We sell science kits to toy chains, which reopen our prices every year. Teachers and parents ask for one that shows sunlight becoming movement, and water carrying that movement elsewhere. We need a building kit for a solar walking robot that takes a water-driven dog for a walk. A child of eight builds it with a small screwdriver, runs it on a smooth level floor in full sun, then takes it apart to build something else from our range.

The kit must use the solar panel we already buy: 40 x 54 x 2.2 mm, 7 g, with two spring terminals on one short edge. There is to be no battery. Any metal that a child handles must be free of lead. The water should be seen at work, and a child must be able to refill it.

The maker is a toy moulder with its own toolroom, presses from 50 to 250 t, printing, welding and packing. It buys motors, wire goods, headed and turned parts, stampings, tube, foam and fasteners from nearby suppliers.

| Need | Target or limit |
|---|---|
| Volume | 100,000 kits a year |
| Supply | 1.2 V, up to 0.3 A in full sun |
| Pace in full sun | at least 40 steps a minute |
| Dog's own movement | at least 15 mm, out and back |
| Mass built, dog included | at most 150 g |
| Robot's height, width | at most 200 mm, 100 mm |
| Building holes, to match the range | 4 mm |
| Push to join any two pieces by hand | at most 70 N |
| Taking apart | by hand, without damage |
| Toy safety | EN 71 |
| Price ex works | at most US$6.00 |

---

**What a third of a watt can carry**

The panel gives 1.2 V × 0.3 A = 0.36 W at best, so torque rules everything. A small 1.2 V motor on that current gives about 0.15 mN·m at some 11,000 rpm. I take both as estimates to be tested.

At 135 g the toy weighs 1.32 N. Lifting that on a crank of 5 mm throw takes 1.32 × 5 = 6.6 mN·m. The torso also rocks as it walks, so I allow 21 mN·m for the legs, and 8 for the water pump: 29 in all.

At 60 % efficiency, 29 mN·m needs a ratio of at least 29 / (0.15 × 0.6) = 322. Forty steps a minute is 20 turns, which allows at most 11,000 / 20 = 550. A worm would be compact, but at 30 % efficiency even 550 gives only 25 mN·m. So I use four spur stages, 9:42, 9:43, 10:42 and 9:43, which make 447. That gives 40 mN·m at 24.6 rpm, or 49 steps a minute.

The last three stages each have 52 teeth in all, so at module 0.5 they share one centre distance of 13 mm. The gears therefore stack on two shafts, and one green gear serves twice. Nylon gears run against acetal ones, which wears less than acetal on itself. Stalled, the output gives 51 mN·m, or 51 / 10.75 = 4.7 N at the last tooth. With a form factor of 0.3, a 1.4 mm face at module 0.5 sees 4.7 / (1.4 × 0.5 × 0.3) = 22 MPa, where moist nylon yields at roughly 40.

The price decides the bearings. The output shaft and its gear's hub run straight in the moulded walls, with no bushes. The output shaft needs hexagon ends, a round middle and a collar. At this volume I have it cold headed from unleaded wire and plated; leaded turning steel is barred. The layshaft is cut wire, 2 mm thick.

**Standing on one foot**

Four legs would balance easily, but each leg weighs about 10 g. Two more bring the toy to 155 g, over the limit. So it has two legs, and each foot must hold the whole robot alone.

The ends of the foot rails stand 35.5 mm out from the middle, and on rails alone the robot would fall inward. I give each foot two blades, 49.5 mm long, that reach 14 mm past the middle. The cranks are half a turn apart, so one foot's blades pass over and between the other's. A blade is 7.6 mm wide and up to 2.7 mm thick. With half the weight at the middle it bends by about 0.3 mm.

Each leg is one rigid stack of thigh, shin and rail. The crank pin carries it at the knee and a 20 mm link guides its top, 46 mm higher. A slot over a fixed pin would save the link, but the leg would then slide by about 10 mm under load at every turn. The link also earns its place by driving the arm. A second link, keyed to it, carries a round pin in a slot of the arm, which swings by 43°.

The legs can't share the shaft that works the pump, because leg and pump link would sweep the same space. So a 24-tooth gear on each shaft end drives the leg's crank through a 12-tooth idler, one to one. A second idler on each side turns without load here and serves other builds.

**Water both ways**

A pin on each cam disc, also at 5 mm, pulls and pushes a short link, which rocks a lever with arms of 14.8 and 30 mm. The two levers hold the pump rod's crosshead and move it 18.7 mm along the barrel. The dog's cylinder has the same 7 mm bore, so its hind half moves by the same amount. The cylinder is the dog's body, so the stroke shows.

A return spring in the dog would have to beat its 0.35 N of drag. That adds 0.35 × 10 = 3.5 mN·m to every pumping stroke, and a part. Instead the levers push and pull, and the water does both.

O-rings might drag 1 N each, and two would use up the whole margin. I use a soft TPE cap with two thin lips, one for pressure and one for suction. Oiled, I expect 0.25 N at most from each. Two caps, the water and the dog's rod come to about 0.7 N, and 0.7 × 10 is the pump's 7 to 8 mN·m.

The barrels are tinted clear PP. Their bores have only 0.15° of draft, so the lips stay squeezed over the whole stroke. A 4 × 2.5 mm silicone tube, 150 mm long, joins them and is the dog's leash. The pump barrel clicks onto 3.8 mm pegs through 3.5 mm throats, so a child can take it off to refill it.

**Beams, pins and the head**

Most other kinds of piece are injection moulded in ABS, grouped by colour. Beams are 7 mm wide and 5 mm thick, parted at mid-thickness with 1° of draft each way. They are hollow from one side, with 1.5 mm walls, which saves resin and cooling time. Most fixed joints use acetal pins, or pegs moulded on a piece, whose hexagon measures 4.08 mm over corners. It bites a 4 mm hole without straining the boss. Most pivots are split pins or studs with 3.8 mm journals and 4.5 mm barbs. The barbs' backs slope, so that a pull of about 25 to 30 N should free them.

A kit holds 28 of the plain pins, so they get a mould of many cavities. The price also makes me reuse pieces: the toe link is the dog's hind leg, and the arm's driving link is its foreleg.

The panel lies face up on two foam pads in a tray that forms the head, under a frame open at the front. The torso rocks by about 14°, which costs the panel at most 3 % of overhead sun.

Two leads plug into the terminals, hang behind the shoulders and enter the gearbox at the back. There the halves pinch the 0.8 mm wire in a 0.6 mm gap. Swapping the plugs reverses the walk.

**Building it**

The output gear comes pressed on its shaft. The child stands both shafts in the left half, slides the gears down, closes the right half with its motor, and drives two screws. The pump goes on next, already filled and joined by its tube to the dog's cylinder. Shoulders and head follow. Then idlers, cams, cranks and levers go on from each side, followed by legs and arms. The rest of the dog and the leads come last. Two screws reopen the gearbox, once the pieces around it are off.

**Check**

- Supply: one panel and no battery. That it drives the toy rests on estimated torque and efficiency; to be tested.
- Metal free of lead: both shafts are unleaded steel. For the screws, the motor with its soldered leads and the panel's terminals it isn't shown yet; their suppliers must declare it before release. The bought plugs on the leads are ordered in unleaded brass, as common turning brass holds about 3 % of lead; to be tested.
- Water seen and refilled: the barrels are clear and the pump clicks off; refilling is to be tested with children.
- Pace: 49 steps a minute worked out; to be tested.
- Dog's movement: 18.7 mm by geometry, before any stretch in the tube; to be tested full of water.
- Mass: met, at an estimated 135 g.
- Height: met, about 173 mm at its highest while walking. Width: met, 85 mm over the foot rails' bosses.
- Building holes: met, 4 mm.
- Push by hand: to be tested. The cam discs are the stiffest I have worked out, at about 41 N and up to 55. The foot rails, which go over four pins at once, have still to be worked out.
- Taking apart: to be tested over repeated builds.
- EN 71: to be tested. The cam and crank gears run in the open, and can press about 5 N on a finger. The standard wants a drive enclosed only where it can crush a finger, so each mesh must be tried for that before release. If one hurts, both gearbox halves must gain a moulded guard beside it, and its room among the levers and legs has to be worked out. The model has no such guard yet.
- Volume: the processes suit it; mould capacity is to be tested.
- Price: not costed. Bought parts, resin, press time, moulds and packing must be added up against US$6.00 before any order for moulds. Bushless shafts, reused pieces and hollow beams serve it.

The weak spots are my own trades. With 40 mN·m against 29, the robot needs about three quarters of full sun. The 60 % efficiency is an assumption. Balance on one foot, fore and aft, needs a trial on a real floor. The head keeps its angle only by the grip of pressed pins. I must still set that grip against the head's weight; if it falls short, the neck needs a key to the shoulder and another to the head. Air in the tube will shorten the dog's stroke until it is refilled.

design.py (build123d, millimetres) builds the pieces and their assembly, and ends with product, the parts list, where each made piece names the folder of its shop programs. Part 1 of 2:

FILE: design.py
"""Solar walking robot with a water-driven dog: one model of a moulded construction kit."""
import functools
import math

from build123d import *


# ---- The kit's system of beams and pins
pitch, hole_d, thick = 7, 4, 5
half = pitch / 2                    # half a beam's width, and the radius of its ends
wall, edge, lead, taper = 1.5, 0.4, 0.3, 1
gap = 0.5                           # a pin's collar between two beams
play, close_play, grip = 0.2, 0.1, 0.08   # on the diameter: running, running true, pressed
pin_leg, collar_d, land = 4.5, 5.6, 2.8
journal_d = hole_d - play
hex_key, crush_rib_d, crush = hole_d + 0.14, 0.8, 0.07   # a keyed socket over its corners; its ribs, and what a peg takes off each
barb_d, barb_h, barb_w = 4.5, 1.1, 2
pin_back, stud_back = 45, 30        # a barb's back slopes, so that a pull of 25 to 30 N frees it for the next build
pin_slit, stud_slit, slit_root = 1.3, 1.5, 0.5
fork_throat, barrel_throat = journal_d - 0.6, journal_d - 0.3   # of the open eyes that click over a journal: a slit one, a stiff one
sink_d, sink_h = 5, 1.2             # the recess that hides a barb
window_w, window_from, window_to = 2.3, 1.7, 3   # under a stud's barbs

# ---- Layers, from the robot's middle plane outward
rib_x, case_x, horn_x = (5, 9.5), 14, (8.7, 18.5)
teeth_x, disc_x, crank_x = 15.6, (19.4, 20.8), 22.5
shin_x = crank_x + gap
thigh_x = shin_x + thick + gap
arm_x = thigh_x + thick + gap
rail_jog, rail_t = 7, 4.5
rail_x = thigh_x + rail_jog
inner_shoulder_x = rib_x[1] + gap
outer_shoulder_x = inner_shoulder_x + thick + gap
neck_x = inner_shoulder_x - gap - thick
shoulder_boss_x = 27.5
fork_x, lever_x, outrigger_x = (11.5, 16), (15.8, 20.8), (23.4, 28)
cam_link_x = disc_x[1] + 0.3


def polar(length, angle, start=(0, 0)):
    return start[0] + length * math.cos(math.radians(angle)), start[1] + length * math.sin(math.radians(angle))


def heading(a, b):
    return math.degrees(math.atan2(b[1] - a[1], b[0] - a[0]))


def turned(point, angle, start=(0, 0)):
    return polar(math.hypot(*point), heading((0, 0), point) + angle, start)


def elbow_of(a, from_a, b, from_b):
    """Where two links from a and b meet, to the left of the line from a to b."""
    span = math.dist(a, b)
    return polar(from_a, heading(a, b) + math.degrees(math.acos((from_a ** 2 + span ** 2 - from_b ** 2) / (2 * from_a * span))), a)


# ---- Gearbox: (back, up) from the crank axis
module, idler_teeth, wheel_teeth, shift = 0.8, 12, 24, 0.25
centres = module * (idler_teeth + wheel_teeth) / 2
lower_idler = polar(centres, 84.5)
cam_axis = polar(centres, 43, lower_idler)
upper_idler = polar(centres, 95, cam_axis)
idler_d, idler_top, idler_stud_tip, disc_d, throw = 13, 19.1, 19.4, 21, 5
lever_stud, guide_pivot, pump_pivot = (22.7, 40.5), (23.3, 51.5), (46, -4)
shoulder_seat = (-4.4, 57)
side_post, side_post_step, side_post_x, horn_post, belly_ring = (-3.5, 24.4), 17.4, 21, (25, 14), (-5.5, 7.5)
clip_slot, clip_slot_half = (-14, -11.5, 10.3, 16.2), 0.7
spare_holes, top_holes, horn_hole = [(0, 48.5), (21, -4.2)], [(8, 63), (15, 63), (15, 56)], (40, 4)
case_floor, case_back, case_front, belly_top = -8.2, 25, -5.5, 29
belly = [(case_front, belly_top), ("arc", -11.3, 12.3), (-3.4, case_floor), (case_back - 2.5, case_floor + 2.5, 2.5)]
chamber_outline = belly + [(case_back, belly_top), ("arc", 11, 37.2)]
case_outline = belly + [(case_back, 33), (26.8, 36), (*guide_pivot, half), (18.8, 55), (18.8, 52), (11.3, 52), (11.3, 59.3), (4.3, 59.3), (4.3, 64),
                        (2.5, 64), (-0.5, 60), (-0.5, 52.5), (case_front, 52.5)]
rib_outline = [(-9.3, 43.3), (-4.5, 38.6), (18.5, 50), (18.5, 72), (12, 72), (12, 66.5), (5, 66.5), (-4.7, 61.4), (-7.7, 58.6), (-9.3, 53.5)]
rib_hollow = [*rib_outline[:2], (4, 42.8), (4, 66), *rib_outline[7:]]
# The horn at the back carries the pump
horn_outline = [(11.3, -0.6), (35.3, -0.6), (*pump_pivot, half), (43.7, 8), (31, 20.5), (24, 20.5), (24, 12.3), (10, 12.3), (8.7, 8.2), (10.7, 4)]
horn_crease, horn_slope = [(43.7, 8), (28.5, 13.5)], 35
# Gear train, motor and screws
fine_module, fine_shift = 0.5, 0.3
motor_teeth, green_wheel, green_pinion, red_wheel, red_pinion = 9, 42, 9, 43, 10   # the output gear has the red wheel's teeth: 447 : 1 in all
fine_face, fine_step, first_gear_x, end_play = 1.4, 2, 3, 0.1
gate_at, gate_d, gate_stub, dimple_d, dimple_h = (5, 0), 1.2, 0.1, 3.2, 0.5   # a gear's gate is sunk, and lies outside the next pinion's teeth
lay_axis = polar(fine_module * (green_wheel + red_pinion) / 2, 235, cam_axis)
motor_axis = polar(fine_module * (green_wheel + motor_teeth) / 2, -66, lay_axis)
lay_d, lay_length, lay_chamfer, lay_boss_d = 2, 25, 0.2, 4.6
hex_af, hex_length, main_d, main_collar_d, main_collar_h, hub_d = 2, 39.6, 2.4, 3.4, 0.8, 5
cam_key_af, cam_rib_d, cam_crush = hex_af + 0.06, 0.5, 0.05   # a cam disc's socket; its ribs, and what the shaft takes off each
output_x, main_boss_x = first_gear_x + 3 * fine_step, 10.9
motor_d, motor_flats, motor_length, motor_shaft_d, motor_x, motor_shaft_out = 12, 10, 12, 1, 2, 4   # N10 can
motor_rib, motor_rib_t, motor_rib_top = (3.5, 10.1), 1.2, 0.5   # from the motor's axis into the floor, straight away from the first wheel
terminal_span, terminal_h = 8, 1.5
screws, screw_d, screw_boss_d, screw_well_d, screw_seat_x, spigot = [(17.6, 8.1), (7.5, 50.5)], 2.2, 5, 5, 3, 1.2
case_draft = 0.7
wire_d, wire_exit, wire_pinch = 0.8, 1.8, 0.6

# ---- Legs: (back, up) from the crank pin
thigh_length, guide_length, arm_link_length, arm_link_key = 46, 20, 24, 43
knee_pins, thigh_holes = [(0, pitch), (-pitch, 0)], [(0, 39), (0, 21), (-pitch, pitch), (0, 0)]
shin_holes, ankle = [(0.5, -11), (1, -18), (9.5, -30)], (21, -44)
ankle_square = [(a, b) for a in (-half, half) for b in (-half, half)]
ankle_height, rail_end, blade_seat = 10.5, 40, 24
outer_jog, inner_jog = (8.5, 12), (16.9, 17.3)   # where the rail's two faces begin and end their step
white_link_holes, nub_at, nub_h = (0, 14, 20), 8, 1.3
blade_length, blade_w, blade_tip_w, blade_t, block_length, block_w = 49.5, 7.6, 3.8, 1.5, 6, 12.6

# ---- Shoulders, arms, neck and head
shoulder_drop, shoulder_reach = (10, 17), 8
upper_arm, elbow_bend, forearm_holes, forearm_boss, arm_slot = 23.6, 59, (1, 9, 34.3, 43), 20.7, (11.2, 19.1)
forearm_relief, forearm_bevel, drive_pin_d = 0.8, 0.9, 4.3
neck_holes, neck_rise = (0, 25, 39, 46), 24.7
# The head: (x, back, up) from the neck's upper pegs
tray_half, tray_front, tray_back, tray_floor, tray_top = 23.4, -40, 22.8, 6.4, 11.4
tray_pegs, tray_peg_z, tray_peg_out = (3.2, 10), 7.5, 28
tray_skirt = [(tray_front, 7), (tray_front + 3, 4), (-31.5, 4), (-27, 0.5), (-22, -1), ("arc", -6, 0), (7.3, 3.8), (tray_back, 6.2)]
frame_half, frame_window, frame_bar, frame_low = 25.2, 19, 13.5, 6.1
frame_lower = [(-40.6, 8.5), (-36.6, frame_low), (-19.8, frame_low), (-13, 11), (tray_back, 10.2)]
frame_upper = [(tray_back, 13.8), ("arc", -1, 15.8), (-24.7, 17), ("arc", -29.5, 16.9), (-34, 16.2), (-40.6, 12.8)]
tray_flare, flare_top = [(tray_half - 1, 13.2), (frame_half, 15.6), (frame_half - 0.8, tray_back - 0.1), (tray_half - 1, tray_back - 0.1)], 10
hook_y, hook_w, hook_depth, hook_z = -33.5, 4, 0.6, 8
rail_tab_y, rail_tab = -13, (1.3, 4, 2.4)   # inside the tray's wall it keeps a rail from spreading
frame_pegs, frame_peg_d = [(-16, 19), (16, 19)], 2.5
panel_size, panel_y, terminal_x, spring_d, spring_length = (40, 54, 2.2), -11.2, 10, 3, 6
pad_size, pad_corner, pad_x, pad_y = (10, 30, 2), 1, 14.5, -15   # the panel squeezes them by 30 %
lug_window, lug_half = (20.4, 9), neck_x - 0.3
eye_x, eye_y, eye_tilt, eye_socket_y = 14.8, -43.2, 11, -35.5
ring_d, ring_h, ring_seat, ring_hub, pupil_d, pupil_pegs, small_peg_d = 19, 6, 2.6, 1.5, 12.2, 4.2, 2
lid_r, lid_centre, lid_chord, lid_depth, lid_peg = 10.4, 5.7, 7.5, 8, 10.8
lid_face = ring_h + 0.1

# ---- Water drive
lever_length, lever_short, lever_eye, cam_link_length = 30, 14.8, 8, 16
barrel_d, barrel_length, cross_d, cross_half = 9.8, 39, 7, 8.4
bore_d, bore_from, bore_draft = 7, 3, 0.15   # like a syringe's: PP off a polished core, nearly straight
nipple_tip_d, nipple_barb_d, nipple_d, nipple_from, nipple_to, passage_d = 2.4, 3.4, 3, 4.5, 11, 1.2   # for a 4 x 2.5 silicone tube
trunnion_h = 2.4
nib_at, nib_size = 37, (3, 1.4)
collar_from, collar_to, collar_lug, collar_peg_d = 34.5, 40.7, 6.3, 1.5
rod_d, piston_d, piston_t, rod_guide = 4, 6.85, 1.2, 5.5
knob = [(1, 0), (1, -1.5), (1.45, -1.5), (1.45, -2.2), (1.1, -2.8), (0, -2.8)]   # on the rod's end, inside the cap
cap_d, cap_length, cap_hub_d, lip_t, lip_length = 7.45, 6, 4.2, 0.62, 2.3   # over its lips, as moulded; the bore bends them inward
pump_rod_length, crosshead_half, knob_d = 35, 19.5, 4.8   # to the back of the cap
rod_block, crosshead_wall = 3.3, 1.2   # the crosshead's block ends short of the collar at the inner dead centre
tube_d, tube_bore = 4, 2.5

# ---- Dog: (x, back, up) from the floor under its front axle
dog_at, dog_yaw, wheelbase, wheel_d = (7, 175), -11, 53.5, 13
flank_x, hip_half = 10.7, 12
flank_holes = [(0, 0), (0, pitch), (0, 17), (-11, 33), (-11, 40)]
dog_head_holes, dog_ear_holes, dog_head_x, ear_jog, dog_nod = [(-17, 0), (-8, 0), (14, 0)], [(14.4, -14.5), (14.4, -21.5)], 5.5, 9, 11.5
arch_r, post_top, socket_top, socket_floor, chest_link_t = 7.2, 52, 6.9, 2.8, 4.2
dog_rod_length, rod_head = 49.5, (-4.5, 13)
tail_at, tail_droop, tail_length, tail_t = 9.5, 28, 19.5, 4
hip_peg_x, hip_foot, hip_cap_h = 9.3, -3, 3.6
axle_z = wheel_d / 2
flank_foot = (0, axle_z + arm_link_length / 2)
spine_z = flank_foot[1] + pitch
hind_top = axle_z + white_link_holes[-1]

crank_angle = 47.5                  # of the left crank, in the gearbox
lean = 90 - heading(polar(-throw, crank_angle), elbow_of(polar(-throw, crank_angle), thigh_length, guide_pivot, guide_length))
crank = (0, nub_h + half + ankle_height - ankle[1] + polar(throw, crank_angle + lean)[1])


def on_torso(point):
    return turned(point, lean, crank)


def meshed(a, a_angle, a_teeth, b, b_teeth):
    """The angle of gear b that puts its gaps on the teeth of gear a."""
    return heading(b, a) + 180 / b_teeth - (a_angle - heading(a, b)) * a_teeth / b_teeth


shoulder = on_torso((shoulder_seat[0], shoulder_seat[1] + shoulder_drop[1]))
head = polar(neck_holes[-1], neck_rise, shoulder)
crank_pin = {s: on_torso(polar(s * throw, crank_angle)) for s in (1, -1)}
thigh_top = {s: elbow_of(crank_pin[s], thigh_length, on_torso(guide_pivot), guide_length) for s in (1, -1)}
leg_angle = {s: heading(crank_pin[s], thigh_top[s]) - 90 for s in (1, -1)}
guide_angle = {s: heading(on_torso(guide_pivot), thigh_top[s]) for s in (1, -1)}
arm_pin = {s: polar(arm_link_length, guide_angle[s] - arm_link_key, on_torso(guide_pivot)) for s in (1, -1)}
lower_idler_angle = meshed((0, 0), crank_angle, wheel_teeth, lower_idler, idler_teeth)
cam_angle = meshed(lower_idler, lower_idler_angle, idler_teeth, cam_axis, wheel_teeth) % (360 / wheel_teeth)
upper_idler_angle = meshed(cam_axis, cam_angle, wheel_teeth, upper_idler, idler_teeth)
third_angle = meshed(cam_axis, cam_angle, red_wheel, lay_axis, green_pinion)
second_angle = meshed(lay_axis, third_angle, green_wheel, cam_axis, red_pinion)
first_angle = meshed(cam_axis, second_angle, red_wheel, lay_axis, green_pinion)
motor_angle = meshed(lay_axis, first_angle, green_wheel, motor_axis, motor_teeth)
cam_pin = on_torso(polar(throw, cam_angle, cam_axis))
lever_pin = elbow_of(on_torso(lever_stud), lever_short, cam_pin, cam_link_length)
lever_angle = heading(on_torso(lever_stud), lever_pin) + 90
crosshead = polar(lever_length, lever_angle, on_torso(lever_stud))
pump_angle = heading(on_torso(pump_pivot), crosshead)


# ---- Sketches and features that the pieces share. A piece lies in its XY plane; its mould opens along Z.

def contour(corners):
    """A sketch, anticlockwise, through corners (x, y), round centres (x, y, r) and along arcs ("arc", x, y). A negative r is hollow."""
    stops, bulges = [], {}
    for corner in corners:
        if corner[0] == "arc":
            bulges[len(stops) - 1] = corner[1:]
        else:
            stops.append((corner[:2], corner[2] if len(corner) > 2 else 0))
    spans = list(zip(stops, stops[1:] + stops[:1]))
    out = [heading(a, b) - math.degrees(math.acos((ra - rb) / math.dist(a, b))) for (a, ra), (b, rb) in spans]
    edges = []
    for k, ((a, ra), (b, rb)) in enumerate(spans):
        start, end = polar(ra, out[k], a), polar(rb, out[k], b)
        edges.append(Edge.make_three_point_arc(start, bulges[k], end) if k in bulges else Edge.make_line(start, end))
        sweep = (out[(k + 1) % len(spans)] - out[k]) % 360 - 360 * (rb < 0)
        if rb:
            edges.append(Edge.make_three_point_arc(end, polar(rb, out[k] + sweep / 2, b), polar(rb, out[k] + sweep, b)))
    with BuildSketch(mode=Mode.PRIVATE) as sketch:
        add(Face(Wire(edges)))
    return sketch.sketch


def discs(points, diameter):
    with BuildSketch(mode=Mode.PRIVATE) as sketch:
        with Locations(*points):
            Circle(diameter / 2)
    return sketch.sketch


def oblong(x0, x1, y0, y1, r=0):
    corners = [(x0 + r, y0 + r), (x1 - r, y0 + r), (x1 - r, y1 - r), (x0 + r, y1 - r)]
    return contour([(*corner, r) for corner in corners])


def bar(a, b, width=pitch):
    return contour([(*a, width / 2), (*b, width / 2)])


def drafted(face, start, end, angle=taper, bevel=0):
    """The face drawn from level start to level end, narrowing as it goes."""
    way = math.copysign(1, end - start)
    with BuildPart(mode=Mode.PRIVATE) as step:
        extrude(Pos(0, 0, start) * face, amount=abs(end - start), dir=(0, 0, way))
        if angle:
            sides = [f for f in step.faces() if abs(f.normal_at().Z) < 0.5]
            draft(sides, Plane((0, 0, start), z_dir=(0, 0, way)), angle)
        if bevel:
            chamfer(step.faces().sort_by(Axis.Z)[-1 if way > 0 else 0].outer_wire().edges(), bevel)
    return step.part


def pad(sketch, start, end, angle=taper, bevel=0, mode=Mode.ADD):
    add([drafted(face, start, end, angle, bevel) for face in sketch.faces()], mode=mode)


def pocket(sketch, start, end, angle=taper):
    pad(sketch, start, end, angle, mode=Mode.SUBTRACT)


def plate(sketch, low=0, high=thick, bevel=edge):
    """A plate with draft both ways from its middle, and a bevel round the face that shows."""
    pad(sketch, (low + high) / 2, high, bevel=bevel)
    pad(sketch, (low + high) / 2, low)


def coring(sketch, holes=(), keep=None, rim=wall, corner=0.55):
    """What a plate loses on its hollow side: all but a rim, a boss round each hole, and what is kept."""
    with BuildSketch(mode=Mode.PRIVATE) as room:
        offset(sketch.face(), -rim - corner)
        if holes:
            add(discs(holes, hole_d + 2 * (wall + corner) - 0.2), mode=Mode.SUBTRACT)
        if keep:
            offset(keep.faces(), corner, mode=Mode.SUBTRACT)
    with BuildSketch(mode=Mode.PRIVATE) as rounded:
        for face in room.faces():
            if face.area > 0.15:
                offset(face, corner, mode=Mode.ADD)
    return rounded.sketch


def turn(profile, at=((0, 0),), plane=Plane.XY, mode=Mode.ADD):
    """A profile of (radius, height), revolved about the plane's normal at each place."""
    with BuildPart(mode=Mode.PRIVATE) as step:
        revolve(Plane.XZ * contour(profile), Axis.Z)
    add([plane * Pos(*place) * step.part for place in at], mode=mode)


def socket(points, mouth, floor, diameter=hole_d, plane=Plane.XY):
    """Blind holes with a lead-in. A deep one grips on a straight land, and has draft before and behind it."""
    r, depth, way = diameter / 2, abs(floor - mouth), math.copysign(1, floor - mouth)
    side = [(r, lead), (r, depth)]
    if depth > lead + land + 0.2:
        end, slope = min(depth, pin_leg), math.tan(math.radians(0.7))
        side = [(r + (end - land) * slope, lead), (r, end - land), (r, end)] + [(r - (depth - end) * slope, depth)] * (depth > end)
    turn([(x, mouth + way * z) for x, z in [(0, 0), (r + lead, 0), *side, (0, depth)]], points, plane, Mode.SUBTRACT)


def bore(points, low=0, high=thick, diameter=hole_d, waist=None):
    """Through holes with a lead-in at both mouths. The mould's two pins meet at the waist."""
    r = diameter / 2
    if abs(high - low) > 2 * (lead + land):
        for mouth in (low, high):
            socket(points, mouth, waist or (low + high) / 2, diameter)
    else:
        turn([(0, low), (r + lead, low), (r, low + lead), (r, high - lead), (r + lead, high), (0, high)], points, mode=Mode.SUBTRACT)


def pivot_hole(points, low=0, high=thick, barb_at=None):
    """A running hole whose far end is recessed for the barb."""
    seat = high - sink_h if barb_at is None else barb_at
    way, r = math.copysign(1, high - low), hole_d / 2
    turn([(0, low), (r + lead, low), (r, low + way * lead), (r, seat), (sink_d / 2, seat), (sink_d / 2 + 0.05, high), (0, high)], points, mode=Mode.SUBTRACT)


def open_eye(throat):
    """The way into a 4 mm hole from +X: a throat with a flared mouth."""
    side = [(0, throat / 2), (2, throat / 2), (4.5, throat / 2 + 1)]
    return contour([(x, -y) for x, y in side] + side[::-1])


def hexagon(corners, angle=0):
    return contour([polar(corners / 2, angle + 60 * k) for k in range(6)])


def over_corners(flats):
    return flats / math.cos(math.pi / 6)


def ribbed_hexagon(corners, crest, rib_d, angle=0):
    """A hexagon with a round rib on every other flat; the ribs' crests stand so far from its axis."""
    with BuildSketch(mode=Mode.PRIVATE) as sketch:
        add(hexagon(corners, angle))
        with PolarLocations(crest + rib_d / 2, 3, angle + 30):
            Circle(rib_d / 2, mode=Mode.SUBTRACT)
    return sketch.sketch


def keyed(angle=0):
    """The hexagon that keys a peg. Its flats are clear; three ribs crush and grip, whatever the moulding's scatter."""
    return ribbed_hexagon(hex_key, (hole_d + grip) * math.cos(math.pi / 6) / 2 - crush, crush_rib_d, angle)


def hex_hole(low, high, corners=hex_key):
    pocket(keyed() if corners == hex_key else hexagon(corners), low, high, 0)
    for mouth, way in ((low, 1), (high, -1)):
        pocket(hexagon(corners + 2 * lead), mouth, mouth + way * lead, 40)


def hex_socket(mouth, floor, angle):
    """A blind hexagon that keys a pin, with a long lead-in."""
    pocket(keyed(angle), mouth, floor, 0)
    pocket(hexagon(hole_d + 2 * lead, angle), mouth, floor - math.copysign(land, floor - mouth), 7)


def toward(origin, direction):
    """A plane square to a direction; a hexagon on it has two corners level with its origin."""
    direction = Vector(direction)
    return Plane(origin, x_dir=direction.cross(Vector(0, 0, 1)) if abs(direction.Z) < 0.9 else (1, 0, 0), z_dir=direction)


def peg(origin, direction, length=pin_leg, root=0.5, hole=hole_d):
    """The kit's hexagon peg. It grips a round hole with its corners, which crush a little and so spare the hole's wall."""
    add(toward(origin, direction) * drafted(hexagon(hole + grip), -root, length, 0, hole / 10))


def dowel(origin, direction, length, diameter, root=0.3):
    r = diameter / 2
    turn([(0, -root), (r, -root), (r, length - lead), (r - lead, length), (0, length)], plane=toward(origin, direction))


def barb_profile(tip, neck, rise=0):
    """A barb's ring from its neck to the tip; its back rises by so much on the way out."""
    return [(neck / 2, tip - barb_h), (barb_d / 2, tip - barb_h + rise), (barb_d / 2, tip - barb_h + edge + rise / 3), (neck / 2 - 0.1, tip), (0, tip)]


def slit(width, tip, depth):
    """A slit along Y with draft and a rounded root."""
    floor = width / 2 - depth * math.tan(math.radians(0.6)) - slit_root
    side = [(floor, tip - depth + slit_root, slit_root), (width / 2, tip + 0.1)]
    add(across(side + [(-x, *rest) for x, *rest in side[::-1]], Plane.XZ, 2 * hole_d), mode=Mode.SUBTRACT)


def split_end(tip, depth, neck, width):
    """Leaves of the barb's ring two barbs on the X axis, and slits the shank between them."""
    with BuildSketch(mode=Mode.PRIVATE) as waste:
        Circle(barb_d)
        Circle(neck / 2, mode=Mode.SUBTRACT)
        Rectangle(2 * barb_d, barb_w, mode=Mode.SUBTRACT)
    pocket(waste.sketch, tip - barb_h, tip, 0)
    slit(width, tip, depth)


def stud_windows(at, angle, tip):
    """The room under a stud's barbs, through which the mould forms their sloping backs."""
    back = Plane((window_from, 0, tip - barb_h), x_dir=(0, 1, 0), z_dir=Vector(0, 0, 1).rotate(Axis.Y, -stud_back))
    window = drafted(oblong(window_from, window_to, -window_w / 2, window_w / 2).face(), tip, tip - 15, -0.6).split(back, Keep.BOTTOM)
    return [Location(at, angle + side) * window for side in (0, 180)]


def stud(at, angle, root, tip):
    """A split stud with two barbs."""
    neck = journal_d - 0.025 * (tip - barb_h - root)
    with BuildPart(mode=Mode.PRIVATE) as step:
        turn([(0, root), (journal_d / 2, root), *barb_profile(tip, neck)])
        split_end(tip, tip - root - 0.05, neck, stud_slit)
    add(Location(at, angle) * step.part)
    add(stud_windows(at, angle, tip), mode=Mode.SUBTRACT)


def gear_outline(m, teeth, x):
    """Involute teeth of 20 degrees with profile shift x and a backlash of 0.2 modules; a tooth stands on +X."""
    pressure = math.radians(20)
    r = m * teeth / 2
    base, root, tip = r * math.cos(pressure), r - m * (1.25 - x), r + m * (1 + x)
    involute = lambda a: math.tan(a) - a
    spread = lambda at: math.degrees((math.pi / 2 + 2 * x * math.tan(pressure) - 0.1) / teeth + involute(pressure) - involute(math.acos(min(base / at, 1))))
    start = max(base, root)
    middle = (start + tip) / 2
    corners = []
    for k in range(teeth):
        flank = lambda side, at: polar(at, 360 * k / teeth + side * spread(at))
        foot = lambda side: [flank(side, root)] if root < base - 0.05 else []
        corners += foot(-1) + [flank(-1, start), ("arc", *flank(-1, middle)), flank(-1, tip), flank(1, tip), ("arc", *flank(1, middle)), flank(1, start)] + foot(1)
    return contour(corners)


def across(profile, plane, width):
    """A side view drawn through the whole width of a piece."""
    with BuildPart(mode=Mode.PRIVATE) as step:
        extrude(plane * contour(profile), amount=width / 2, both=True)
    return step.part


def mirrored(piece):
    with BuildPart() as part:
        mirror(piece, Plane.XY)
    return part.part


# ---- Pins

def hex_pin(body_d, body_length):
    with BuildPart() as part:
        Cylinder(body_d / 2, body_length, align=(Align.CENTER, Align.CENTER, Align.MIN))
        peg((0, 0, 0), (0, 0, -1), root=0)
        peg((0, 0, body_length), (0, 0, 1), root=0)
    return part.part


def make_hex_pin():
    return hex_pin(collar_d, gap)


def make_neck_pin():
    return hex_pin(4.8, 2 * neck_x)


def make_dog_head_pin():
    return hex_pin(4.8, flank_x - dog_head_x)


def pin_collar(body_length, journal):
    """A pivot pin's outline from the axis round its collar to the journal."""
    return [(0, body_length - gap), (collar_d / 2, body_length - gap), (collar_d / 2, body_length - 0.1), (journal / 2, body_length - 0.1)]


def slotted_pin(body_length, length=thick, journal=journal_d):
    tip, rise = body_length + length, (barb_d - journal) / 2 * math.tan(math.radians(pin_back))
    with BuildPart() as part:
        if body_length > gap:
            pad(hexagon(collar_d), 0, body_length - gap, 0)
            for side in (1, -1):
                add(Plane.XZ * drafted(oblong(-1, 1, 0.8, body_length - gap - 0.8, 0.3).face(), side * collar_d / 2, side * 0.8), mode=Mode.SUBTRACT)
        turn(pin_collar(body_length, journal) + barb_profile(tip, journal, rise))
        peg((0, 0, 0), (0, 0, -1), root=0)
        split_end(tip, thick, journal, pin_slit)
    return part.part


def make_slotted_pin():
    return slotted_pin(gap)


guide_pin_tip = rib_x[0] + 0.3


def make_guide_pin():
    """Its journal runs through the whole gearbox half, so that the guide link can't rock."""
    return slotted_pin(gap, case_x - guide_pin_tip)


def make_shoulder_pin():
    """A close journal: the hand sways by 1 mm, less than the forearm's gap to the thigh."""
    return slotted_pin(arm_x - shoulder_boss_x, journal=hole_d - close_play)


def make_drive_pin():
    """It turns and slides in the arm's slot, and so is round to its end, without barbs."""
    r, tip = drive_pin_d / 2, gap + thick
    with BuildPart() as part:
        turn(pin_collar(gap, drive_pin_d) + [(r, tip - edge), (r - edge, tip), (0, tip)])
        peg((0, 0, 0), (0, 0, -1), root=0)
        slit(pin_slit, tip, wall)
    return part.part


# ---- Gearbox

def slot_room():
    """The open slot between the two halves, above the gear chamber."""
    return contour([(case_front - 8, belly_top), (case_front, belly_top), ("arc", 11, 37.2), (case_back, belly_top), (case_back + 8, belly_top), (case_back + 8, 80), (case_front - 8, 80)])


def horn_room():
    return oblong(case_back - 0.3, 60, -12, 22)


case_studs = [(lower_idler, 75, idler_stud_tip), (upper_idler, 0, idler_stud_tip), (lever_stud, 90, lever_x[1])]


@functools.cache
def gearbox_shell():
    inside = case_x - wall
    case, chamber, horn, rib = (contour(o) for o in (case_outline, chamber_outline, horn_outline, rib_outline))
    with BuildPart() as part:
        pad(case, 0, case_x, case_draft)
        pad(rib, rib_x[0] - 1, rib_x[1])
        pad(horn, *horn_x)
        crease = Plane((*horn_crease[0], horn_x[1]), x_dir=Vector(*horn_crease[1]) - Vector(*horn_crease[0]), z_dir=(0, 0, 1))
        slope = crease * Pos(math.dist(*horn_crease) / 2, 0) * Rot(horn_slope, 0, 0) * drafted(oblong(-14, 10.5, -12, 0), 0, 8, 0)
        add(slope & drafted(oblong(20, 50, 5, 25), case_x, 25, 0), mode=Mode.SUBTRACT)
        pocket(slot_room(), 0, rib_x[0], 0.6)
        pocket(horn_room(), 0, horn_x[0], 0.6)
        # Clips on the belly and underneath
        pad(oblong(-12.4, -10, 9.5, 17), 0, 1.7)
        pocket(oblong(*clip_slot), 0, clip_slot_half)
        pad(oblong(-13.2, -10, 16.4, 17.6), 0, 2.2)
        pad(oblong(-12.9, -10, 8.9, 10.1), 0, 2.2)
        pad(oblong(3.5, 11, case_floor - 1.2, case_floor + 1), 0, 2.2)
        # Hollow inside
        pocket(coring(chamber), 0, inside, 0.6)
        pocket(discs([cam_axis], fine_module * (red_wheel + 2) + 0.8), 0, inside, 0.6)
        pocket(coring(case, [guide_pivot, (0.5, shoulder_seat[1])], Pos(0, 0.15) * chamber), rib_x[0], inside, 0.6)
        pocket(coring(contour(rib_hollow), [shoulder_seat, spare_holes[0]], rim=1.2), rib_x[0], rib_x[1] - wall)
        pocket(coring(contour([(case_back - 0.8, -0.6), *horn_outline[1:4], (case_back - 0.8, 15.4)]), [pump_pivot, horn_hole, horn_post]), horn_x[0], horn_x[1] - wall)
        pocket(coring(contour([(43, 8.3), horn_outline[4], (case_back - 0.8, 20.5), (case_back - 0.8, 14.4)]), [horn_post], rim=1.3), horn_x[0], inside)
        pocket(coring(contour([horn_outline[0], (case_back - 0.3, -0.6), (case_back - 0.3, 12.3), *horn_outline[7:]]), [horn_post]), inside, horn_x[1] - wall)
        # Bosses
        pad(discs([(0, 0), *spare_holes], pitch + 0.2), inside + 0.1, case_x - thick)
        pad(discs([horn_post], pitch), inside + 0.1, horn_x[0])
        pad(discs([horn_post], pitch), inside, horn_x[1] + 0.3)
        pad(discs([side_post], pitch), case_x, side_post_step)
        pad(discs([side_post], pitch - 0.6), side_post_step, side_post_x, bevel=0.2)
        pad(discs([belly_ring], 5.6), case_x, case_x + 1)
        bore([(0, 0), *spare_holes], case_x - thick, case_x)
        pivot_hole([guide_pivot], case_x, rib_x[0], guide_pin_tip + sink_h)
        bore([shoulder_seat, *top_holes], *rib_x)
        bore([horn_hole], *horn_x)
        pocket(discs([side_post], hole_d + 0.1), side_post_x, case_x)
        socket([belly_ring], case_x + 1, case_x, 3.2)
        pocket(discs([horn_post, pump_pivot], hole_d + 0.1), horn_x[1] + 0.3, horn_x[0] + wall)
        pad(discs([pump_pivot], journal_d), horn_x[0], horn_x[0] - trunnion_h, bevel=lead)
        # Ribs that tie the screws' bosses to the walls
        pad(Pos(*screws[0]) * oblong(0, 6.5, -0.7, 0.7), horn_x[1] - wall, 4)
        pad(Pos(*screws[0]) * oblong(-1.8, 1.8, 0, 3.4), horn_x[1] - wall, inside)
        pad(Pos(*screws[1]) * oblong(0, 3.4, -0.8, 2.4), inside, rib_x[0])
        # The notch that keys the shoulder, and the way out in which the two halves grip the leads
        pocket(oblong(-1, 1.1, shoulder_seat[1] - 1.1, shoulder_seat[1] + 1.1), case_x, rib_x[1])
        pocket(oblong(case_back - 3, case_back + 1, wire_exit - wire_d - 0.2, wire_exit + wire_d + 0.2), 0, wire_pinch / 2, 0)
        for at, angle, tip in case_studs:
            stud(at, angle, case_x, tip)
    return part.part


def make_gearbox_left():
    inside = case_x - wall
    with BuildPart() as part:
        add(gearbox_shell())
        for at, face in zip(screws, (horn_x[1], case_x)):
            pad(discs([at], screw_boss_d), face - wall, -spigot, case_draft, lead)
        socket(screws, -spigot, 9, 0.8 * screw_d)
        pad(discs([cam_axis], hub_d + 2 * wall), inside, main_boss_x)  # the output gear's hub runs in it
        bore([cam_axis], main_boss_x, case_x, hub_d + close_play)
        pad(discs([lay_axis], lay_boss_d), inside, first_gear_x + 4 * fine_step)
        socket([lay_axis], first_gear_x + 4 * fine_step, case_x - 1, lay_d + 0.05)
        # A stepped rib holds the motor down, and backs its front end so that the pinion stays in mesh
        pad(Location(motor_axis, heading(lay_axis, motor_axis)) * oblong(*motor_rib, -motor_rib_t / 2, motor_rib_t / 2), inside, motor_rib_top, 0.5)
        socket([motor_axis], motor_rib_top, motor_x + end_play, motor_d)
    return part.part


def motor_outline(room=0):
    r, flat = motor_d / 2 + room, motor_flats / 2 + room
    rise = math.sqrt(r * r - flat * flat)
    return contour([(flat, -rise), (flat, rise), ("arc", 0, r), (-flat, rise), (-flat, -rise), ("arc", 0, -r)])


def shaft_boss(at, diameter, mouth, floor):
    """A boss on the side wall with a straight bearing at the floor of its drafted hole."""
    r = diameter / 2
    wide = r + (floor - land - mouth) * math.tan(math.radians(0.5))
    pad(discs([at], diameter + 2 * wall), case_x - wall, mouth, 0.6)
    turn([(0, mouth), (wide + lead, mouth), (wide, mouth + lead), (r, floor - land), (r, floor), (0, floor)], [at], mode=Mode.SUBTRACT)


def make_gearbox_right():
    inside, seat = case_x - wall, motor_length - motor_x
    with BuildPart() as part:
        add(gearbox_shell())
        for at, face in zip(screws, (horn_x[1], case_x)):
            turn([(0, 0), (screw_well_d / 2 + 1, 0), (screw_well_d / 2 + 1.25, face - wall), (0, face - wall)], [at])
            pocket(discs([at], screw_well_d), face, screw_seat_x, case_draft)
            socket([at], 0, spigot + 0.1, screw_boss_d - 2 * (face - wall) * math.tan(math.radians(case_draft)) + 0.1)
        pocket(discs(screws, screw_d + play), 0, screw_seat_x, 0)
        # Each shaft enters a long boss by a flared mouth, and bears at its far end
        shaft_boss(lay_axis, lay_d + 0.05, end_play - first_gear_x, lay_length - case_x + 1.3)
        shaft_boss(cam_axis, main_d + close_play, play - first_gear_x - fine_step, case_x)
        # That boss holds the red gear in its track, and is cut back where the first wheel passes
        pocket(Location(cam_axis, heading(cam_axis, lay_axis)) * oblong(0.6, 4, -4, 4), -first_gear_x - fine_step, 0.5 - first_gear_x)
        # The motor's cradle: two cheeks at its flats, two ribs at its ends and a seat
        x, y = motor_axis
        for side in (1, -1):
            root = horn_x[1] - wall if side > 0 else inside
            snug = (root - seat) * math.tan(math.radians(0.6))   # what its draft takes from a cheek before it reaches the motor
            pad(Pos(x + side * (motor_flats / 2 + 0.7 - snug), y) * oblong(-0.7, 0.7, -1.1, 1.1), root, 0.5, 0.6, lead)
            pad(Location(motor_axis, 90 * side) * oblong(motor_d / 2 - 0.03, motor_d / 2 + (1.8 if side > 0 else 3), -0.7, 0.7), inside, 0.5, 0.6, lead)
            pad(Pos(x + side * (motor_flats / 2 - 0.5), y) * oblong(-1, 1, -0.7, 0.7), root, seat)
        mirror(about=Plane.XY, mode=Mode.REPLACE)
    return part.part


def make_motor():
    with BuildPart() as part:
        pad(motor_outline(), 0, -motor_length, 0, lead)
        pad(discs([(0, 0)], 4), 0, 0.6, 0)
        pad(discs([(0, 0)], 4), -motor_length, -motor_length - 0.8, 0)
        for side in (1, -1):
            pad(Pos(0, side * terminal_span / 2) * oblong(-0.75, 0.75, -0.15, 0.15), -motor_length, -motor_length - terminal_h, 0)
        pocket(discs([(0, 0)], motor_shaft_d + 0.05), 0.6, 1 - motor_length, 0)
    return part.part


def make_motor_shaft():
    with BuildPart() as part:
        pad(discs([(0, 0)], motor_shaft_d), 1.1 - motor_length, motor_shaft_out, 0, 0.1)
    return part.part


def make_motor_pinion():
    with BuildPart() as part:
        pad(gear_outline(fine_module, motor_teeth, fine_shift), 0.8, motor_shaft_out, 0)
        hex_hole(0.8, motor_shaft_out, over_corners(motor_shaft_d - 0.06))  # its six flats grip the round shaft
    return part.part


def fine_wheel(teeth):
    """A wheel of the reduction, with the dimple that keeps the gate's stub below its face."""
    pad(gear_outline(fine_module, teeth, -fine_shift), 0, fine_face, 0)
    pocket(discs([gate_at], dimple_d), 0, dimple_h, 20)
    pad(discs([gate_at], gate_d), dimple_h, gate_stub, 3)


def stepped_gear(wheel, pinion, shaft):
    top = 2 * fine_step - end_play
    with BuildPart() as part:
        fine_wheel(wheel)
        pad(gear_outline(fine_module, pinion, fine_shift), fine_face, top, 0)
        bore([(0, 0)], 0, top, shaft + close_play)
    return part.part


def make_green_gear():
    return stepped_gear(green_wheel, green_pinion, lay_d)


def make_red_gear():
    return stepped_gear(red_wheel, red_pinion, main_d)


hex_seat = over_corners(hex_af - 0.06)   # of a hole that grips the hexagon shaft


def make_output_gear():
    """Pressed home on the shaft's collar; its hub is the left journal."""
    seat, top = main_boss_x - play - output_x, case_x - output_x
    with BuildPart() as part:
        fine_wheel(red_wheel)
        pad(discs([(0, 0)], 6.6), fine_face, seat)
        dowel((0, 0, seat), (0, 0, 1), top - seat, hub_d)
        pocket(discs([(0, 0)], main_collar_d + play), 0, main_collar_h)
        hex_hole(main_collar_h, top, hex_seat)
    return part.part


def make_round_shaft():
    with BuildPart() as part:
        Cylinder(lay_d / 2, lay_length, align=(Align.CENTER, Align.CENTER, Align.MIN))
        chamfer(part.edges().filter_by(GeomType.CIRCLE), lay_chamfer)
    return part.part


hex_ends = [(-hex_length / 2, -case_x - play), (output_x + main_collar_h, hex_length / 2)]


def main_shaft_profile():
    r, (start, _), (seat, end) = main_d / 2, *hex_ends
    return [(0, start), (r - edge, start), (r, start + edge), (r, output_x), (main_collar_d / 2, output_x), (main_collar_d / 2, seat), (r, seat), (r, end - edge), (r - edge, end), (0, end)]


def make_hex_shaft():
    """Hexagon ends drive the output gear and the cams. Between them it is round, for the red gear and the right bearing."""
    with BuildPart() as part:
        turn(main_shaft_profile())
        with BuildSketch(mode=Mode.PRIVATE) as flats:
            Circle(main_d)
            add(hexagon(over_corners(hex_af)), mode=Mode.SUBTRACT)
        for start, end in hex_ends:
            pocket(flats.sketch, start, end, 0)
    return part.part


def make_idler():
    foot = case_x + 0.2
    with BuildPart() as part:
        pad(discs([(0, 0)], idler_d), foot, teeth_x - 0.3)
        pad(gear_outline(module, idler_teeth, shift), teeth_x - 0.3, idler_top, 0)
        pivot_hole([(0, 0)], foot, idler_top, idler_stud_tip - sink_h)
    return part.part


cam_stud_tip = cam_link_x + rail_t


def make_cam_disc():
    with BuildPart() as part:
        pad(discs([(0, 0)], disc_d), *disc_x, bevel=lead)
        pad(gear_outline(module, wheel_teeth, -shift), disc_x[0], teeth_x, 0)
        pocket(discs([(0, 0)], 14), teeth_x, disc_x[0])
        pad(discs([(0, 0)], 5.4), disc_x[0], case_x + play, 0.5)
        # A thumb presses it over three ribs until the shaft's end meets the floor, which sets the end play; the small hole vents it
        pocket(ribbed_hexagon(over_corners(cam_key_af), hex_af / 2 - cam_crush, cam_rib_d), case_x + play, hex_length / 2, 0)
        pocket(hexagon(hex_seat + 2 * lead), case_x + play, disc_x[0] - land, 6)
        pocket(discs([(0, 0)], 1), disc_x[1], hex_length / 2)
        stud((throw, 0), 90, disc_x[1], cam_stud_tip)
    return part.part


def make_crank_gear():
    with BuildPart() as part:
        pad(discs([(0, 0)], disc_d), *disc_x, bevel=lead)
        pad(discs([(0, 0)], disc_d - 2.6), disc_x[1], crank_x, 5, lead)
        pad(gear_outline(module, wheel_teeth, -shift), disc_x[0], teeth_x, 0)
        pocket(coring(discs([(0, 0)], 17), [(0, 0), (throw, 0)]), teeth_x, disc_x[1])
        pad(discs([(0, 0)], 6.6), teeth_x, case_x + gap)
        pivot_hole([(0, 0)], case_x + gap, crank_x, case_x + gap + thick - sink_h)
        socket([(throw, 0)], crank_x, crank_x - thick)
        bore([(0, 5.3), (0, -5.3)], disc_x[1], crank_x, 3)
    return part.part


# ---- Legs

def beam(shape, holes, pivots=(), keep=None):
    """The kit's beam: a plate that is hollow from below, with fixing holes and running holes."""
    plate(shape)
    pocket(coring(shape, [*holes, *pivots], keep), 0, thick - wall)
    bore(holes)
    if pivots:
        pivot_hole(pivots)


def key_notch(at, angle, high=thick):
    """The mark beside a hole that tells the builder which end is which."""
    pocket(Location(at, angle) * oblong(1.5, 3, -0.5, 0.5), high, high - 0.6, 0)


@functools.cache
def make_thigh_left():
    shape = contour([(-pitch, 0, half), (0, 0, half), (4.8, 8, 2), (4.6, 31, 2), (half + 2, 38.5, -2), (0, thigh_length, half), (-half, 16.8), (-pitch, pitch + 0.5, half)])
    with BuildPart() as part:
        beam(shape, knee_pins + thigh_holes, [(0, thigh_length)])
        for at, angle in (((0, 0), 90), (knee_pins[0], 150), (knee_pins[1], 30)):
            key_notch(at, angle)
    return part.part


def make_thigh_right():
    return mirrored(make_thigh_left())


ankle_pins = [(ankle[0] + a, ankle[1] + b) for a, b in ankle_square]


@functools.cache
def make_shin_left():
    shape = contour([(*knee_pins[0], half), (-half, half), (*knee_pins[1], half), (-half, -half), (-3, -13.4), (-6.7, -18.7), (-5, -22.3), (1.2, -24), (ankle[0] - pitch, -41.5),
                     (*ankle_pins[0], half), (*ankle_pins[2], half), (ankle[0] + pitch, -36.2), (half, -3.8)])
    window = contour([(4.2, -10.6), (4.2, -15.4), (19.3, -36.4), (23.7, -36.4)])
    with BuildPart() as part:
        beam(shape, knee_pins + shin_holes + ankle_pins, [(0, 0)], offset(window, wall))
        for end in (0, thick):
            pocket(window, thick / 2, end, -taper)
        spur = (ankle[0] - pitch, ankle[1] - 1.2, thick / 2)
        peg(spur, (-1, 0, 0))
        dowel(spur, (-1, 0, 0), 1.2, 4.7, root=0.5)
        plate(oblong(-pitch - 5.2, -pitch - 3, -1, 1), 0.4, thick - edge, 0)
    return part.part


def make_shin_right():
    return mirrored(make_shin_left())


def rail_side(low, high, start, end):
    """One face of the rail seen from above: at level low in the middle and at level high at the ends."""
    far = rail_end + 20
    return [(-far, high), (-end, high), (-start, low), (start, low), (end, high), (far, high)]


rail_back = rail_side(0, rail_jog, *inner_jog)
plate_holes = [(a, ankle_height + b) for a, b in ankle_square] + [(0, 1.5)]
blade_holes = [(s * blade_seat + a, 0) for s in (1, -1) for a in (-half, half)]
end_holes, end_boss = [(-rail_end, 0), (rail_end, 0)], 2.5


def make_foot_rail():
    top = ankle_height + pitch
    shape = contour([(-rail_end, 0, half), (rail_end, 0, half), (pitch + 1, half + 1, -1), (pitch - 2.5, top - 2.5, 2.5), (2.5 - pitch, top - 2.5, 2.5), (-pitch - 1, half + 1, -1)])
    face = rail_jog + rail_t
    with BuildPart() as part:
        pad(shape, 0, face, 0.6)
        add(across(rail_back + rail_side(thick, face, *outer_jog)[::-1], Plane.XZ, 50), mode=Mode.INTERSECT)
        hollow = across([(x, z - 1) for x, z in rail_back] + rail_side(thick - wall, face - wall, *(x + 1 for x in outer_jog))[::-1], Plane.XZ, 50)
        ribs = oblong(-inner_jog[1], inner_jog[1], -0.5, 0.5) + [Pos(s * (inner_jog[1] - 0.7), 0) * oblong(-0.7, 0.7, -half, half) for s in (1, -1)]
        for room in coring(shape, plate_holes + blade_holes + end_holes, ribs, rim=1.3, corner=0.4).faces():
            add(drafted(room, 0, face, 0.6) & hollow, mode=Mode.SUBTRACT)
        pad(discs(end_holes, pitch - 0.6), face, face + end_boss, bevel=lead)
        bore(plate_holes)
        bore(blade_holes, rail_jog, face)
        bore(end_holes, rail_jog, face + end_boss)
        for s in (1, -1):
            key_notch((s * (blade_seat - half), 0), 90 + 90 * s, high=face)
    return part.part


def make_white_link():
    end = white_link_holes[-1] + half
    shape = contour([(0, 0, half), (end - 1, 1 - half, 1), (end - 1, half - 1, 1)])
    with BuildPart() as part:
        plate(oblong(nub_at - 1, nub_at + 1, -half - nub_h, half + nub_h, 0.6), 0.3, thick - edge, 0)
        beam(shape, [(x, 0) for x in white_link_holes])
        pocket(discs([(sum(white_link_holes[1:]) / 2, side * 2) for side in (1, -1)], 1.1), 0, thick / 2)
    return part.part


blade_peg_z = nub_h + half

def blade(posts):
    top, narrowing = blade_peg_z + half, blade_length - 22
    sole = contour([(block_length - 2, -blade_w / 2), (narrowing, -blade_w / 2), (blade_length - 2, 0, blade_tip_w / 2), (narrowing, blade_w / 2), (block_length - 2, blade_w / 2)])
    crown = [(-blade_w, -1), (blade_w, -1), (blade_w / 2 + 0.1, blade_t), ("arc", 0, blade_t + 1.2), (-blade_w / 2 - 0.1, blade_t)]
    with BuildPart() as part:
        pad(sole, nub_h, 0)
        pad(sole, nub_h, 3)
        add(across(crown, Plane.YZ, 2 * blade_length + 2), mode=Mode.INTERSECT)
        add(across([(narrowing - 8, blade_t + 1.3), (blade_length + 1, blade_t), (blade_length + 1, 4), (narrowing - 8, 4)], Plane.XZ, 10), mode=Mode.SUBTRACT)
        pad(oblong(0.1, block_length, -block_w / 2, block_w / 2, 0.5), nub_h, top, 0.6, lead)
        gusset = [(block_length - 1, 1), (block_length + 3.5, 1), (block_length + 3.5, 2.4), (block_length - 1, top - 0.5)]
        add(across(gusset, Plane.XZ, 8) & across([(-2.6, 0), (2.6, 0), (0.5, top), (-0.5, top)], Plane.YZ, 30))
        pocket(oblong(wall, block_length - 2.2, wall - block_w / 2, block_w / 2 - wall, 0.5), nub_h, top - wall)
        if not posts:
            pocket(oblong(wall, block_length - wall, -half, half), top, top - lead)
        for y in (-half, half):
            peg((0, y, blade_peg_z), (-1, 0, 0), rail_t - 0.2)
            if posts:
                peg((block_length / 2, y, top), (0, 0, 1))
    return part.part


def make_front_blade():
    return blade(False)


def make_rear_blade():
    return blade(True)


guide_boss = shin_x - case_x - gap


@functools.cache
def make_guide_link_left():
    shape = contour([(0, 0, half), (guide_length + half - 1.5, 1.5 - half, 1.5), (guide_length + half - 1.5, half - 1.5, 1.5)])
    with BuildPart() as part:
        plate(oblong(guide_length - 1, guide_length + 1, -half - 1.6, half + 1.6, 0.6), 0.3, thick - edge, 0)
        plate(shape)
        pocket(coring(shape, [(0, 0), (guide_length - pitch, 0), (guide_length, 0)]), 0, thick - wall)
        pad(discs([(0, 0)], pitch - 0.3), 0, -guide_boss)
        bore([(guide_length - pitch, 0), (guide_length, 0)])
        for mouth, floor in ((thick, thick - pin_leg), (-guide_boss, pin_leg - guide_boss)):
            hex_socket(mouth, floor, -arm_link_key)
        pocket(discs([(0, 0)], 3), pin_leg - guide_boss, thick - pin_leg)
    return part.part


def make_guide_link_right():
    return mirrored(make_guide_link_left())


def make_blue_link():
    middle = arm_link_length / 2
    shape = bar((0, 0), (arm_link_length, 0))
    with BuildPart() as part:
        plate(shape, bevel=lead)
        plate(contour([polar(4.6, 22.5 + 45 * k) for k in range(8)]))
        pocket(coring(shape, [(0, 0), (middle, 0), (arm_link_length, 0)]), 0, thick - wall)
        for side in (1, -1):  # cheeks that embrace the beam pinned to the middle hole
            cheek = Pos(middle + 1.2, side * (half + 0.8)) * oblong(-2.5, 2.5, -0.7, 0.7)
            pad(cheek, thick / 2, -3.5, 0.6)
            plate(Pos(middle + 1.2, side * (half + 0.4)) * oblong(-2.5, 2.5, -1.1, 1.1), 0.6, thick - 0.6, 0)
        hex_hole(0, thick)
        bore([(middle, 0), (arm_link_length, 0)])
    return part.part


# ---- Shoulders, arms and neck

shoulder_pins = [(0, -shoulder_drop[0]), (shoulder_reach, 0)]


def shoulder_shape(rear):
    return contour([(0, 0, half), (0, -shoulder_drop[1], half), (half, -half), *rear])


@functools.cache
def make_inner_shoulder_left():
    with BuildPart() as part:
        plate(oblong(half - 1, half + 1.8, -shoulder_drop[1] - 0.9, -shoulder_drop[1] + 0.9), 0.3, thick - edge, 0)
        beam(shoulder_shape([(shoulder_reach, 0, half)]), [(0, 0), (0, -shoulder_drop[1]), *shoulder_pins])
    return part.part


def make_inner_shoulder_right():
    return mirrored(make_inner_shoulder_left())


@functools.cache
def make_outer_shoulder_left():
    tip, root, boss = shoulder_reach + 6.3, shoulder_reach + half, shoulder_boss_x - outer_shoulder_x
    fork = [(tip, -half), (tip, -1.9), (root, -1.9), (root, 1.9), (tip, 1.9), (tip, half)]
    with BuildPart() as part:
        plate(oblong(-half - 1.6, 1 - half, -shoulder_drop[1] - 0.9, -shoulder_drop[1] + 0.9), 0.3, thick - edge, 0)
        plate(shoulder_shape(fork))
        pocket(coring(shoulder_shape([(shoulder_reach, 0, half)]), [(0, 0), (0, -shoulder_drop[1]), *shoulder_pins]), 0, thick - wall)
        pad(discs([(0, 0)], pitch - 0.1), thick - 1, boss - 2.8, 0.6)
        pad(discs([(0, 0)], pitch - 0.6), boss - 2.8, boss, bevel=0.2)
        bore([(0, -shoulder_drop[1]), *shoulder_pins])
        bore([(0, 0)], 0, boss, waist=thick / 2)
        peg((shoulder_reach, half, thick / 2), (0, 1, 0), 5)
        pad(Pos(shoulder_reach, half) * oblong(-0.5, 0.5, -0.5, 3.6), thick - 1, thick + 0.1)
    return part.part


def make_outer_shoulder_right():
    return mirrored(make_outer_shoulder_left())


@functools.cache
def make_arm_left():
    elbow = (upper_arm, 0)
    along = lambda distance: polar(distance, -elbow_bend, elbow)
    crook = polar(half / math.cos(math.radians(elbow_bend / 2)), -90 - elbow_bend / 2, elbow)
    shape = contour([(0, 0, half), crook, (*along(forearm_holes[-1]), half), (*elbow, half)])
    slot = [(x, 0) for x in arm_slot]
    holes = [along(d) for d in (*forearm_holes, forearm_boss)]
    with BuildPart() as part:
        pad(shape, thick / 2, thick, bevel=edge)
        pad(shape, thick / 2, forearm_relief, bevel=forearm_bevel)  # the forearm is set back and bevelled, to pass the thigh
        pad(bar((0, 0), elbow), thick / 2, 0)
        pocket(coring(shape, [(0, 0), *holes], bar(*slot, pitch - 0.3)), 0, thick - wall)
        bore(holes[:1])
        bore(holes[1:], forearm_relief)
        pivot_hole([(0, 0)])
        pad(discs([along(forearm_boss)], 6.1), thick - 1, thick + 2.5, bevel=0.2)
        socket([along(forearm_boss)], thick + 2.5, thick / 2)
        for face in (0, thick):
            pocket(bar(*slot, drive_pin_d + play), thick / 2, face, -taper)
        peg((5.5, half, thick / 2), (0, 1, 0), 4.5)
    return part.part


def make_arm_right():
    return mirrored(make_arm_left())


@functools.cache
def make_neck_link_right():
    shape = contour([(0, 0, half), (neck_holes[-1], 0, half), (36, half + 2, -2), (29, 4.6, 2), (6, 4.6, 2)])
    with BuildPart() as part:
        beam(shape, [(x, 0) for x in neck_holes])
        dowel((half, -half, thick / 2), (0, -1, 0), 3.6, hole_d)
    return part.part


def make_neck_link_left():
    return mirrored(make_neck_link_right())


# ---- Head

eye_sockets = [(side * eye_x, eye_socket_y) for side in (1, -1)]


def ledge():
    """The recess in the tray's side that a barb of the frame clicks into."""
    return oblong(-hook_depth - 0.1, hook_depth + 0.1, -hook_w / 2 - 0.5, hook_w / 2 + 0.5)


def make_tray():
    floor, inner = tray_floor + wall, tray_half - wall
    with BuildPart() as part:
        plan = contour([(2 - tray_half, tray_front), (tray_half - 2, tray_front), (tray_half, tray_front + 2), (tray_half, tray_back), (-tray_half, tray_back), (-tray_half, tray_front + 2)])
        pad(plan, tray_peg_z, tray_top)
        pad(plan, tray_peg_z, -2)
        for side in (1, -1):
            flare = contour([(side * x, y) for x, y in tray_flare[::side]])
            pad(flare, tray_peg_z, flare_top)
            pad(flare, tray_peg_z, 0)
        add(across(tray_skirt + [(tray_back, 20), (tray_front, 20)], Plane.YZ, 60), mode=Mode.INTERSECT)
        pocket(oblong(-inner, inner, tray_front + wall, tray_back - wall, 1), tray_top, floor)
        pocket(oblong(-inner + 0.2, inner - 0.2, tray_front - 1, tray_back + 1), -2, tray_floor)
        pad(oblong(-6, 6, tray_front - 2, tray_front + 1, 0.8), tray_peg_z, tray_peg_z + wall)
        pad(oblong(-6, 6, tray_front - 2, tray_front + 1, 0.8), tray_peg_z, tray_floor)
        # The lug for the neck, under a window
        pocket(oblong(-lug_window[0] / 2, lug_window[0] / 2, -lug_window[1] / 2, lug_window[1] / 2), floor, tray_floor, 0)
        lug = oblong(-lug_half, lug_half, -lug_window[1] / 2 - wall, lug_window[1] / 2 + wall)
        pad(lug, floor, -half, 0.6)
        add(across([(-8, 1), (-half, -1.5), (-1.5, -half - 0.1), (1.5, -half - 0.1), (half, -1.5), (8, 1), (8, -6), (-8, -6)], Plane.YZ, 12), mode=Mode.SUBTRACT)
        pocket(oblong(wall - lug_half, lug_half - wall, -3.6, 3.6, 0.6), floor, 0.2)
        for side in (1, -1):
            peg((side * (neck_x - 0.2), 0, 0), (side, 0, 0), pin_leg + 0.4)
            for y in tray_pegs:
                peg((side * tray_half, y, tray_peg_z), (side, 0, 0), tray_peg_out - tray_half)
                turn([(0, -0.5), (2.7, -0.5), (2.7, 0.2), (2.2, 1.2), (0, 1.2)], plane=toward((side * tray_half, y, tray_peg_z), (side, 0, 0)))
            for y in (-26, 6):  # ribs that locate the panel
                pad(Pos(side * (panel_size[0] / 2 + 1.2), y) * oblong(-1, 1, -0.6, 0.6), floor, tray_top - 0.3)
            pocket(Pos(side * tray_half, hook_y) * ledge(), hook_z + 0.05, 0, -0.6)
            pocket(Pos(side * terminal_x, tray_back) * oblong(-2, 2, -3, 1), tray_top, floor)
        pad(oblong(-5, 5, panel_y + panel_size[1] / 2 + 0.2, panel_y + panel_size[1] / 2 + 1.4), floor, tray_top - 0.3)
        pad(discs(eye_sockets, pitch + 0.2), tray_floor, half + 0.1)
        bore(eye_sockets, half + 0.1, floor)
        bore([(-3, eye_socket_y), (3, eye_socket_y)], tray_floor, floor)
        pad(discs(frame_pegs, 5.2), floor, tray_top)
        bore(frame_pegs, tray_floor, tray_top, frame_peg_d)
    return part.part


def hook_windows():
    """The room over each barb, through which the mould forms it."""
    window = oblong(-0.6, 0.6, -hook_w / 2, hook_w / 2).face()
    return [Pos(side * (tray_half - 0.4), hook_y) * drafted(window, hook_z, 20, -0.6) for side in (1, -1)]


def make_frame():
    front, skirt = frame_lower[0][0], tray_half + 0.2
    with BuildPart() as part:
        pad(oblong(-frame_half, frame_half, front, tray_back), frame_low, 18)
        add(across(frame_lower + frame_upper, Plane.YZ, 60), mode=Mode.INTERSECT)
        pocket(oblong(-frame_window - 0.9, frame_window + 0.9, front - 3, frame_bar + 0.9), 18, tray_top, 8)
        pocket(oblong(-skirt, skirt, front - 1, tray_back + 1), frame_low - 1, tray_top, 0.6)
        for side in (1, -1):
            bevel = [(side * 22.6, 18), (side * 26.2, 12.6), (side * 30, 12.6), (side * 30, 18)]
            add(across(bevel, Plane.XZ, 100), mode=Mode.SUBTRACT)
            groove = Pos(side * 21.7, 0) * oblong(-1.1, 1.1, -30, 11, 0.5)
            add(drafted(groove, tray_top, 17) & across([(-31, tray_top), (12, tray_top), (12, 13), (-8, 14.4), (-24, 15), (-31, 14.8)], Plane.YZ, 60), mode=Mode.SUBTRACT)
            pad(Pos(side * terminal_x, tray_back) * oblong(-2.9, 2.9, -4.2, -0.3, 0.5), 13, 14.9, bevel=lead)  # a guard round each terminal
            pocket(Pos(side * terminal_x, tray_back) * oblong(-1.6, 1.6, -3, 1), 18, tray_top - 1)
        pocket(oblong(-2.5, 2.5, frame_bar - 1, tray_back + 1), 18, tray_top + 1.2)
        add(hook_windows(), mode=Mode.SUBTRACT)
        for side in (1, -1):  # barbs that click under the tray's ledges
            barb = [(side * (skirt + 0.2), frame_low), (side * (skirt + 0.2), hook_z), (side * (tray_half - hook_depth), hook_z), (side * (tray_half - hook_depth), hook_z - 0.4), (side * skirt, frame_low)]
            add(Pos(0, hook_y) * across(barb, Plane.XZ, hook_w))
            width, length, depth = rail_tab
            tab = Pos(side * (tray_half - wall - 0.05 - width / 2), rail_tab_y) * oblong(-width / 2, width / 2, -length / 2, length / 2)
            pad(Pos(side * 21.7, rail_tab_y) * oblong(-1.3, 1.3, -length / 2 - 0.2, length / 2 + 0.2), 14.8, tray_top, 0)
            pad(tab, tray_top, tray_top - depth, bevel=lead)
        for at in frame_pegs:
            peg((*at, tray_top), (0, 0, -1), 3.5, hole=frame_peg_d)
    return part.part


def make_solar_panel():
    width, length, height = panel_size
    with BuildPart() as part:
        Box(width, length, height - 0.1, align=(Align.CENTER, Align.CENTER, Align.MIN))
        with Locations((0, 0, height - 0.1)):
            Box(width - 2.5, 1.6, 0.2)   # the cell's busbar; its fine fingers are printed
    return part.part


def make_terminal_spring():
    with BuildPart() as part:
        Cylinder(spring_d / 2, spring_length, align=(Align.CENTER, Align.CENTER, Align.MIN))
        with Locations(*[(0, 0, 0.75 * k) for k in range(1, 8)]):  # the coils of its wire
            Torus(spring_d / 2 + 0.1, 0.22, mode=Mode.SUBTRACT)
        socket([(0, 0)], spring_length, 0.5, 1.59)
    return part.part


def make_lead_plug():
    with BuildPart() as part:
        turn([(0, -4.5), (0.5, -4.5), (0.8, -4), (0.8, 0.2), (1.1, 0.2), (1.1, 4.5), (0.7, 5.5), (0, 5.5)])
    return part.part


def make_foam_pad():
    with BuildPart() as part:
        pad(oblong(-pad_size[0] / 2, pad_size[0] / 2, -pad_size[1] / 2, pad_size[1] / 2, pad_corner), 0, pad_size[2], 0)
    return part.part


def make_eye_bracket():
    reach = eye_socket_y - eye_y - ring_hub
    with BuildPart() as part:
        plate(contour([(-reach, -2.8), (1.2, -1, 1.8), (3, half + 0.1), (-3, half + 0.1), (-3, 2.8), (-reach, 2.8)]), -2.2, 2.2, lead)
        peg((-reach, 0, 0), (-1, 0, 0), ring_hub + ring_seat - 0.2)
        peg((0, half + 0.1, 0), (0, 1, 0), 4)
        add(Plane((2.5, -0.8, 0), x_dir=(0, 1, 0), z_dir=(1, 0, 0)) * drafted(hexagon(hole_d), 0, 4.5, 6))
    return part.part


def make_eye_ring():
    r, seat = ring_d / 2, pupil_d / 2 + 0.15
    with BuildPart() as part:
        turn([(0, -ring_hub), (3.2, -ring_hub), (3.3, 1.2), (r - 2.2, 1.2), (r - 1.9, 2.6), (r - 1.3, 2.6), (r - 1.2, 0), (r, 0), (r - 0.1, ring_h - 0.5), (r - 0.5, ring_h),
              (r - 1, ring_h), (seat + 0.05, 3.9), (seat, ring_seat), (0, ring_seat)])
        pad(contour([(-2.2, r - 1), (2.2, r - 1), (0, lid_peg, 2.2)]), 0, ring_h - 1)  # carries the lid
        bore([(0, 0)], -ring_hub, ring_seat)
        bore([(0, lid_peg)], 0, ring_h - 1, small_peg_d)
        pocket(discs([(0, pupil_pegs + 0.4), (0, -pupil_pegs - 0.4)], small_peg_d), ring_seat, 0, 0)
    return part.part


def make_pupil():
    r = pupil_d / 2
    with BuildPart() as part:
        turn([(r, 0), (r, 1.2), ("arc", 3.6, 3.4), (0.3, 4.4), (0, 4.4), (0, 2.6), (1.5, 2.6), (3.1, 1.8), (3.2, 0)])
        for side in (1, -1):
            peg((0, side * (pupil_pegs + 0.4), 0), (0, 0, -1), 2.4, hole=small_peg_d)
    return part.part


def lid_segment(r, chord):
    reach = math.sqrt(r * r - (chord - lid_centre) ** 2)
    return contour([(-reach, chord), (reach, chord), ("arc", 0, lid_centre + r)])
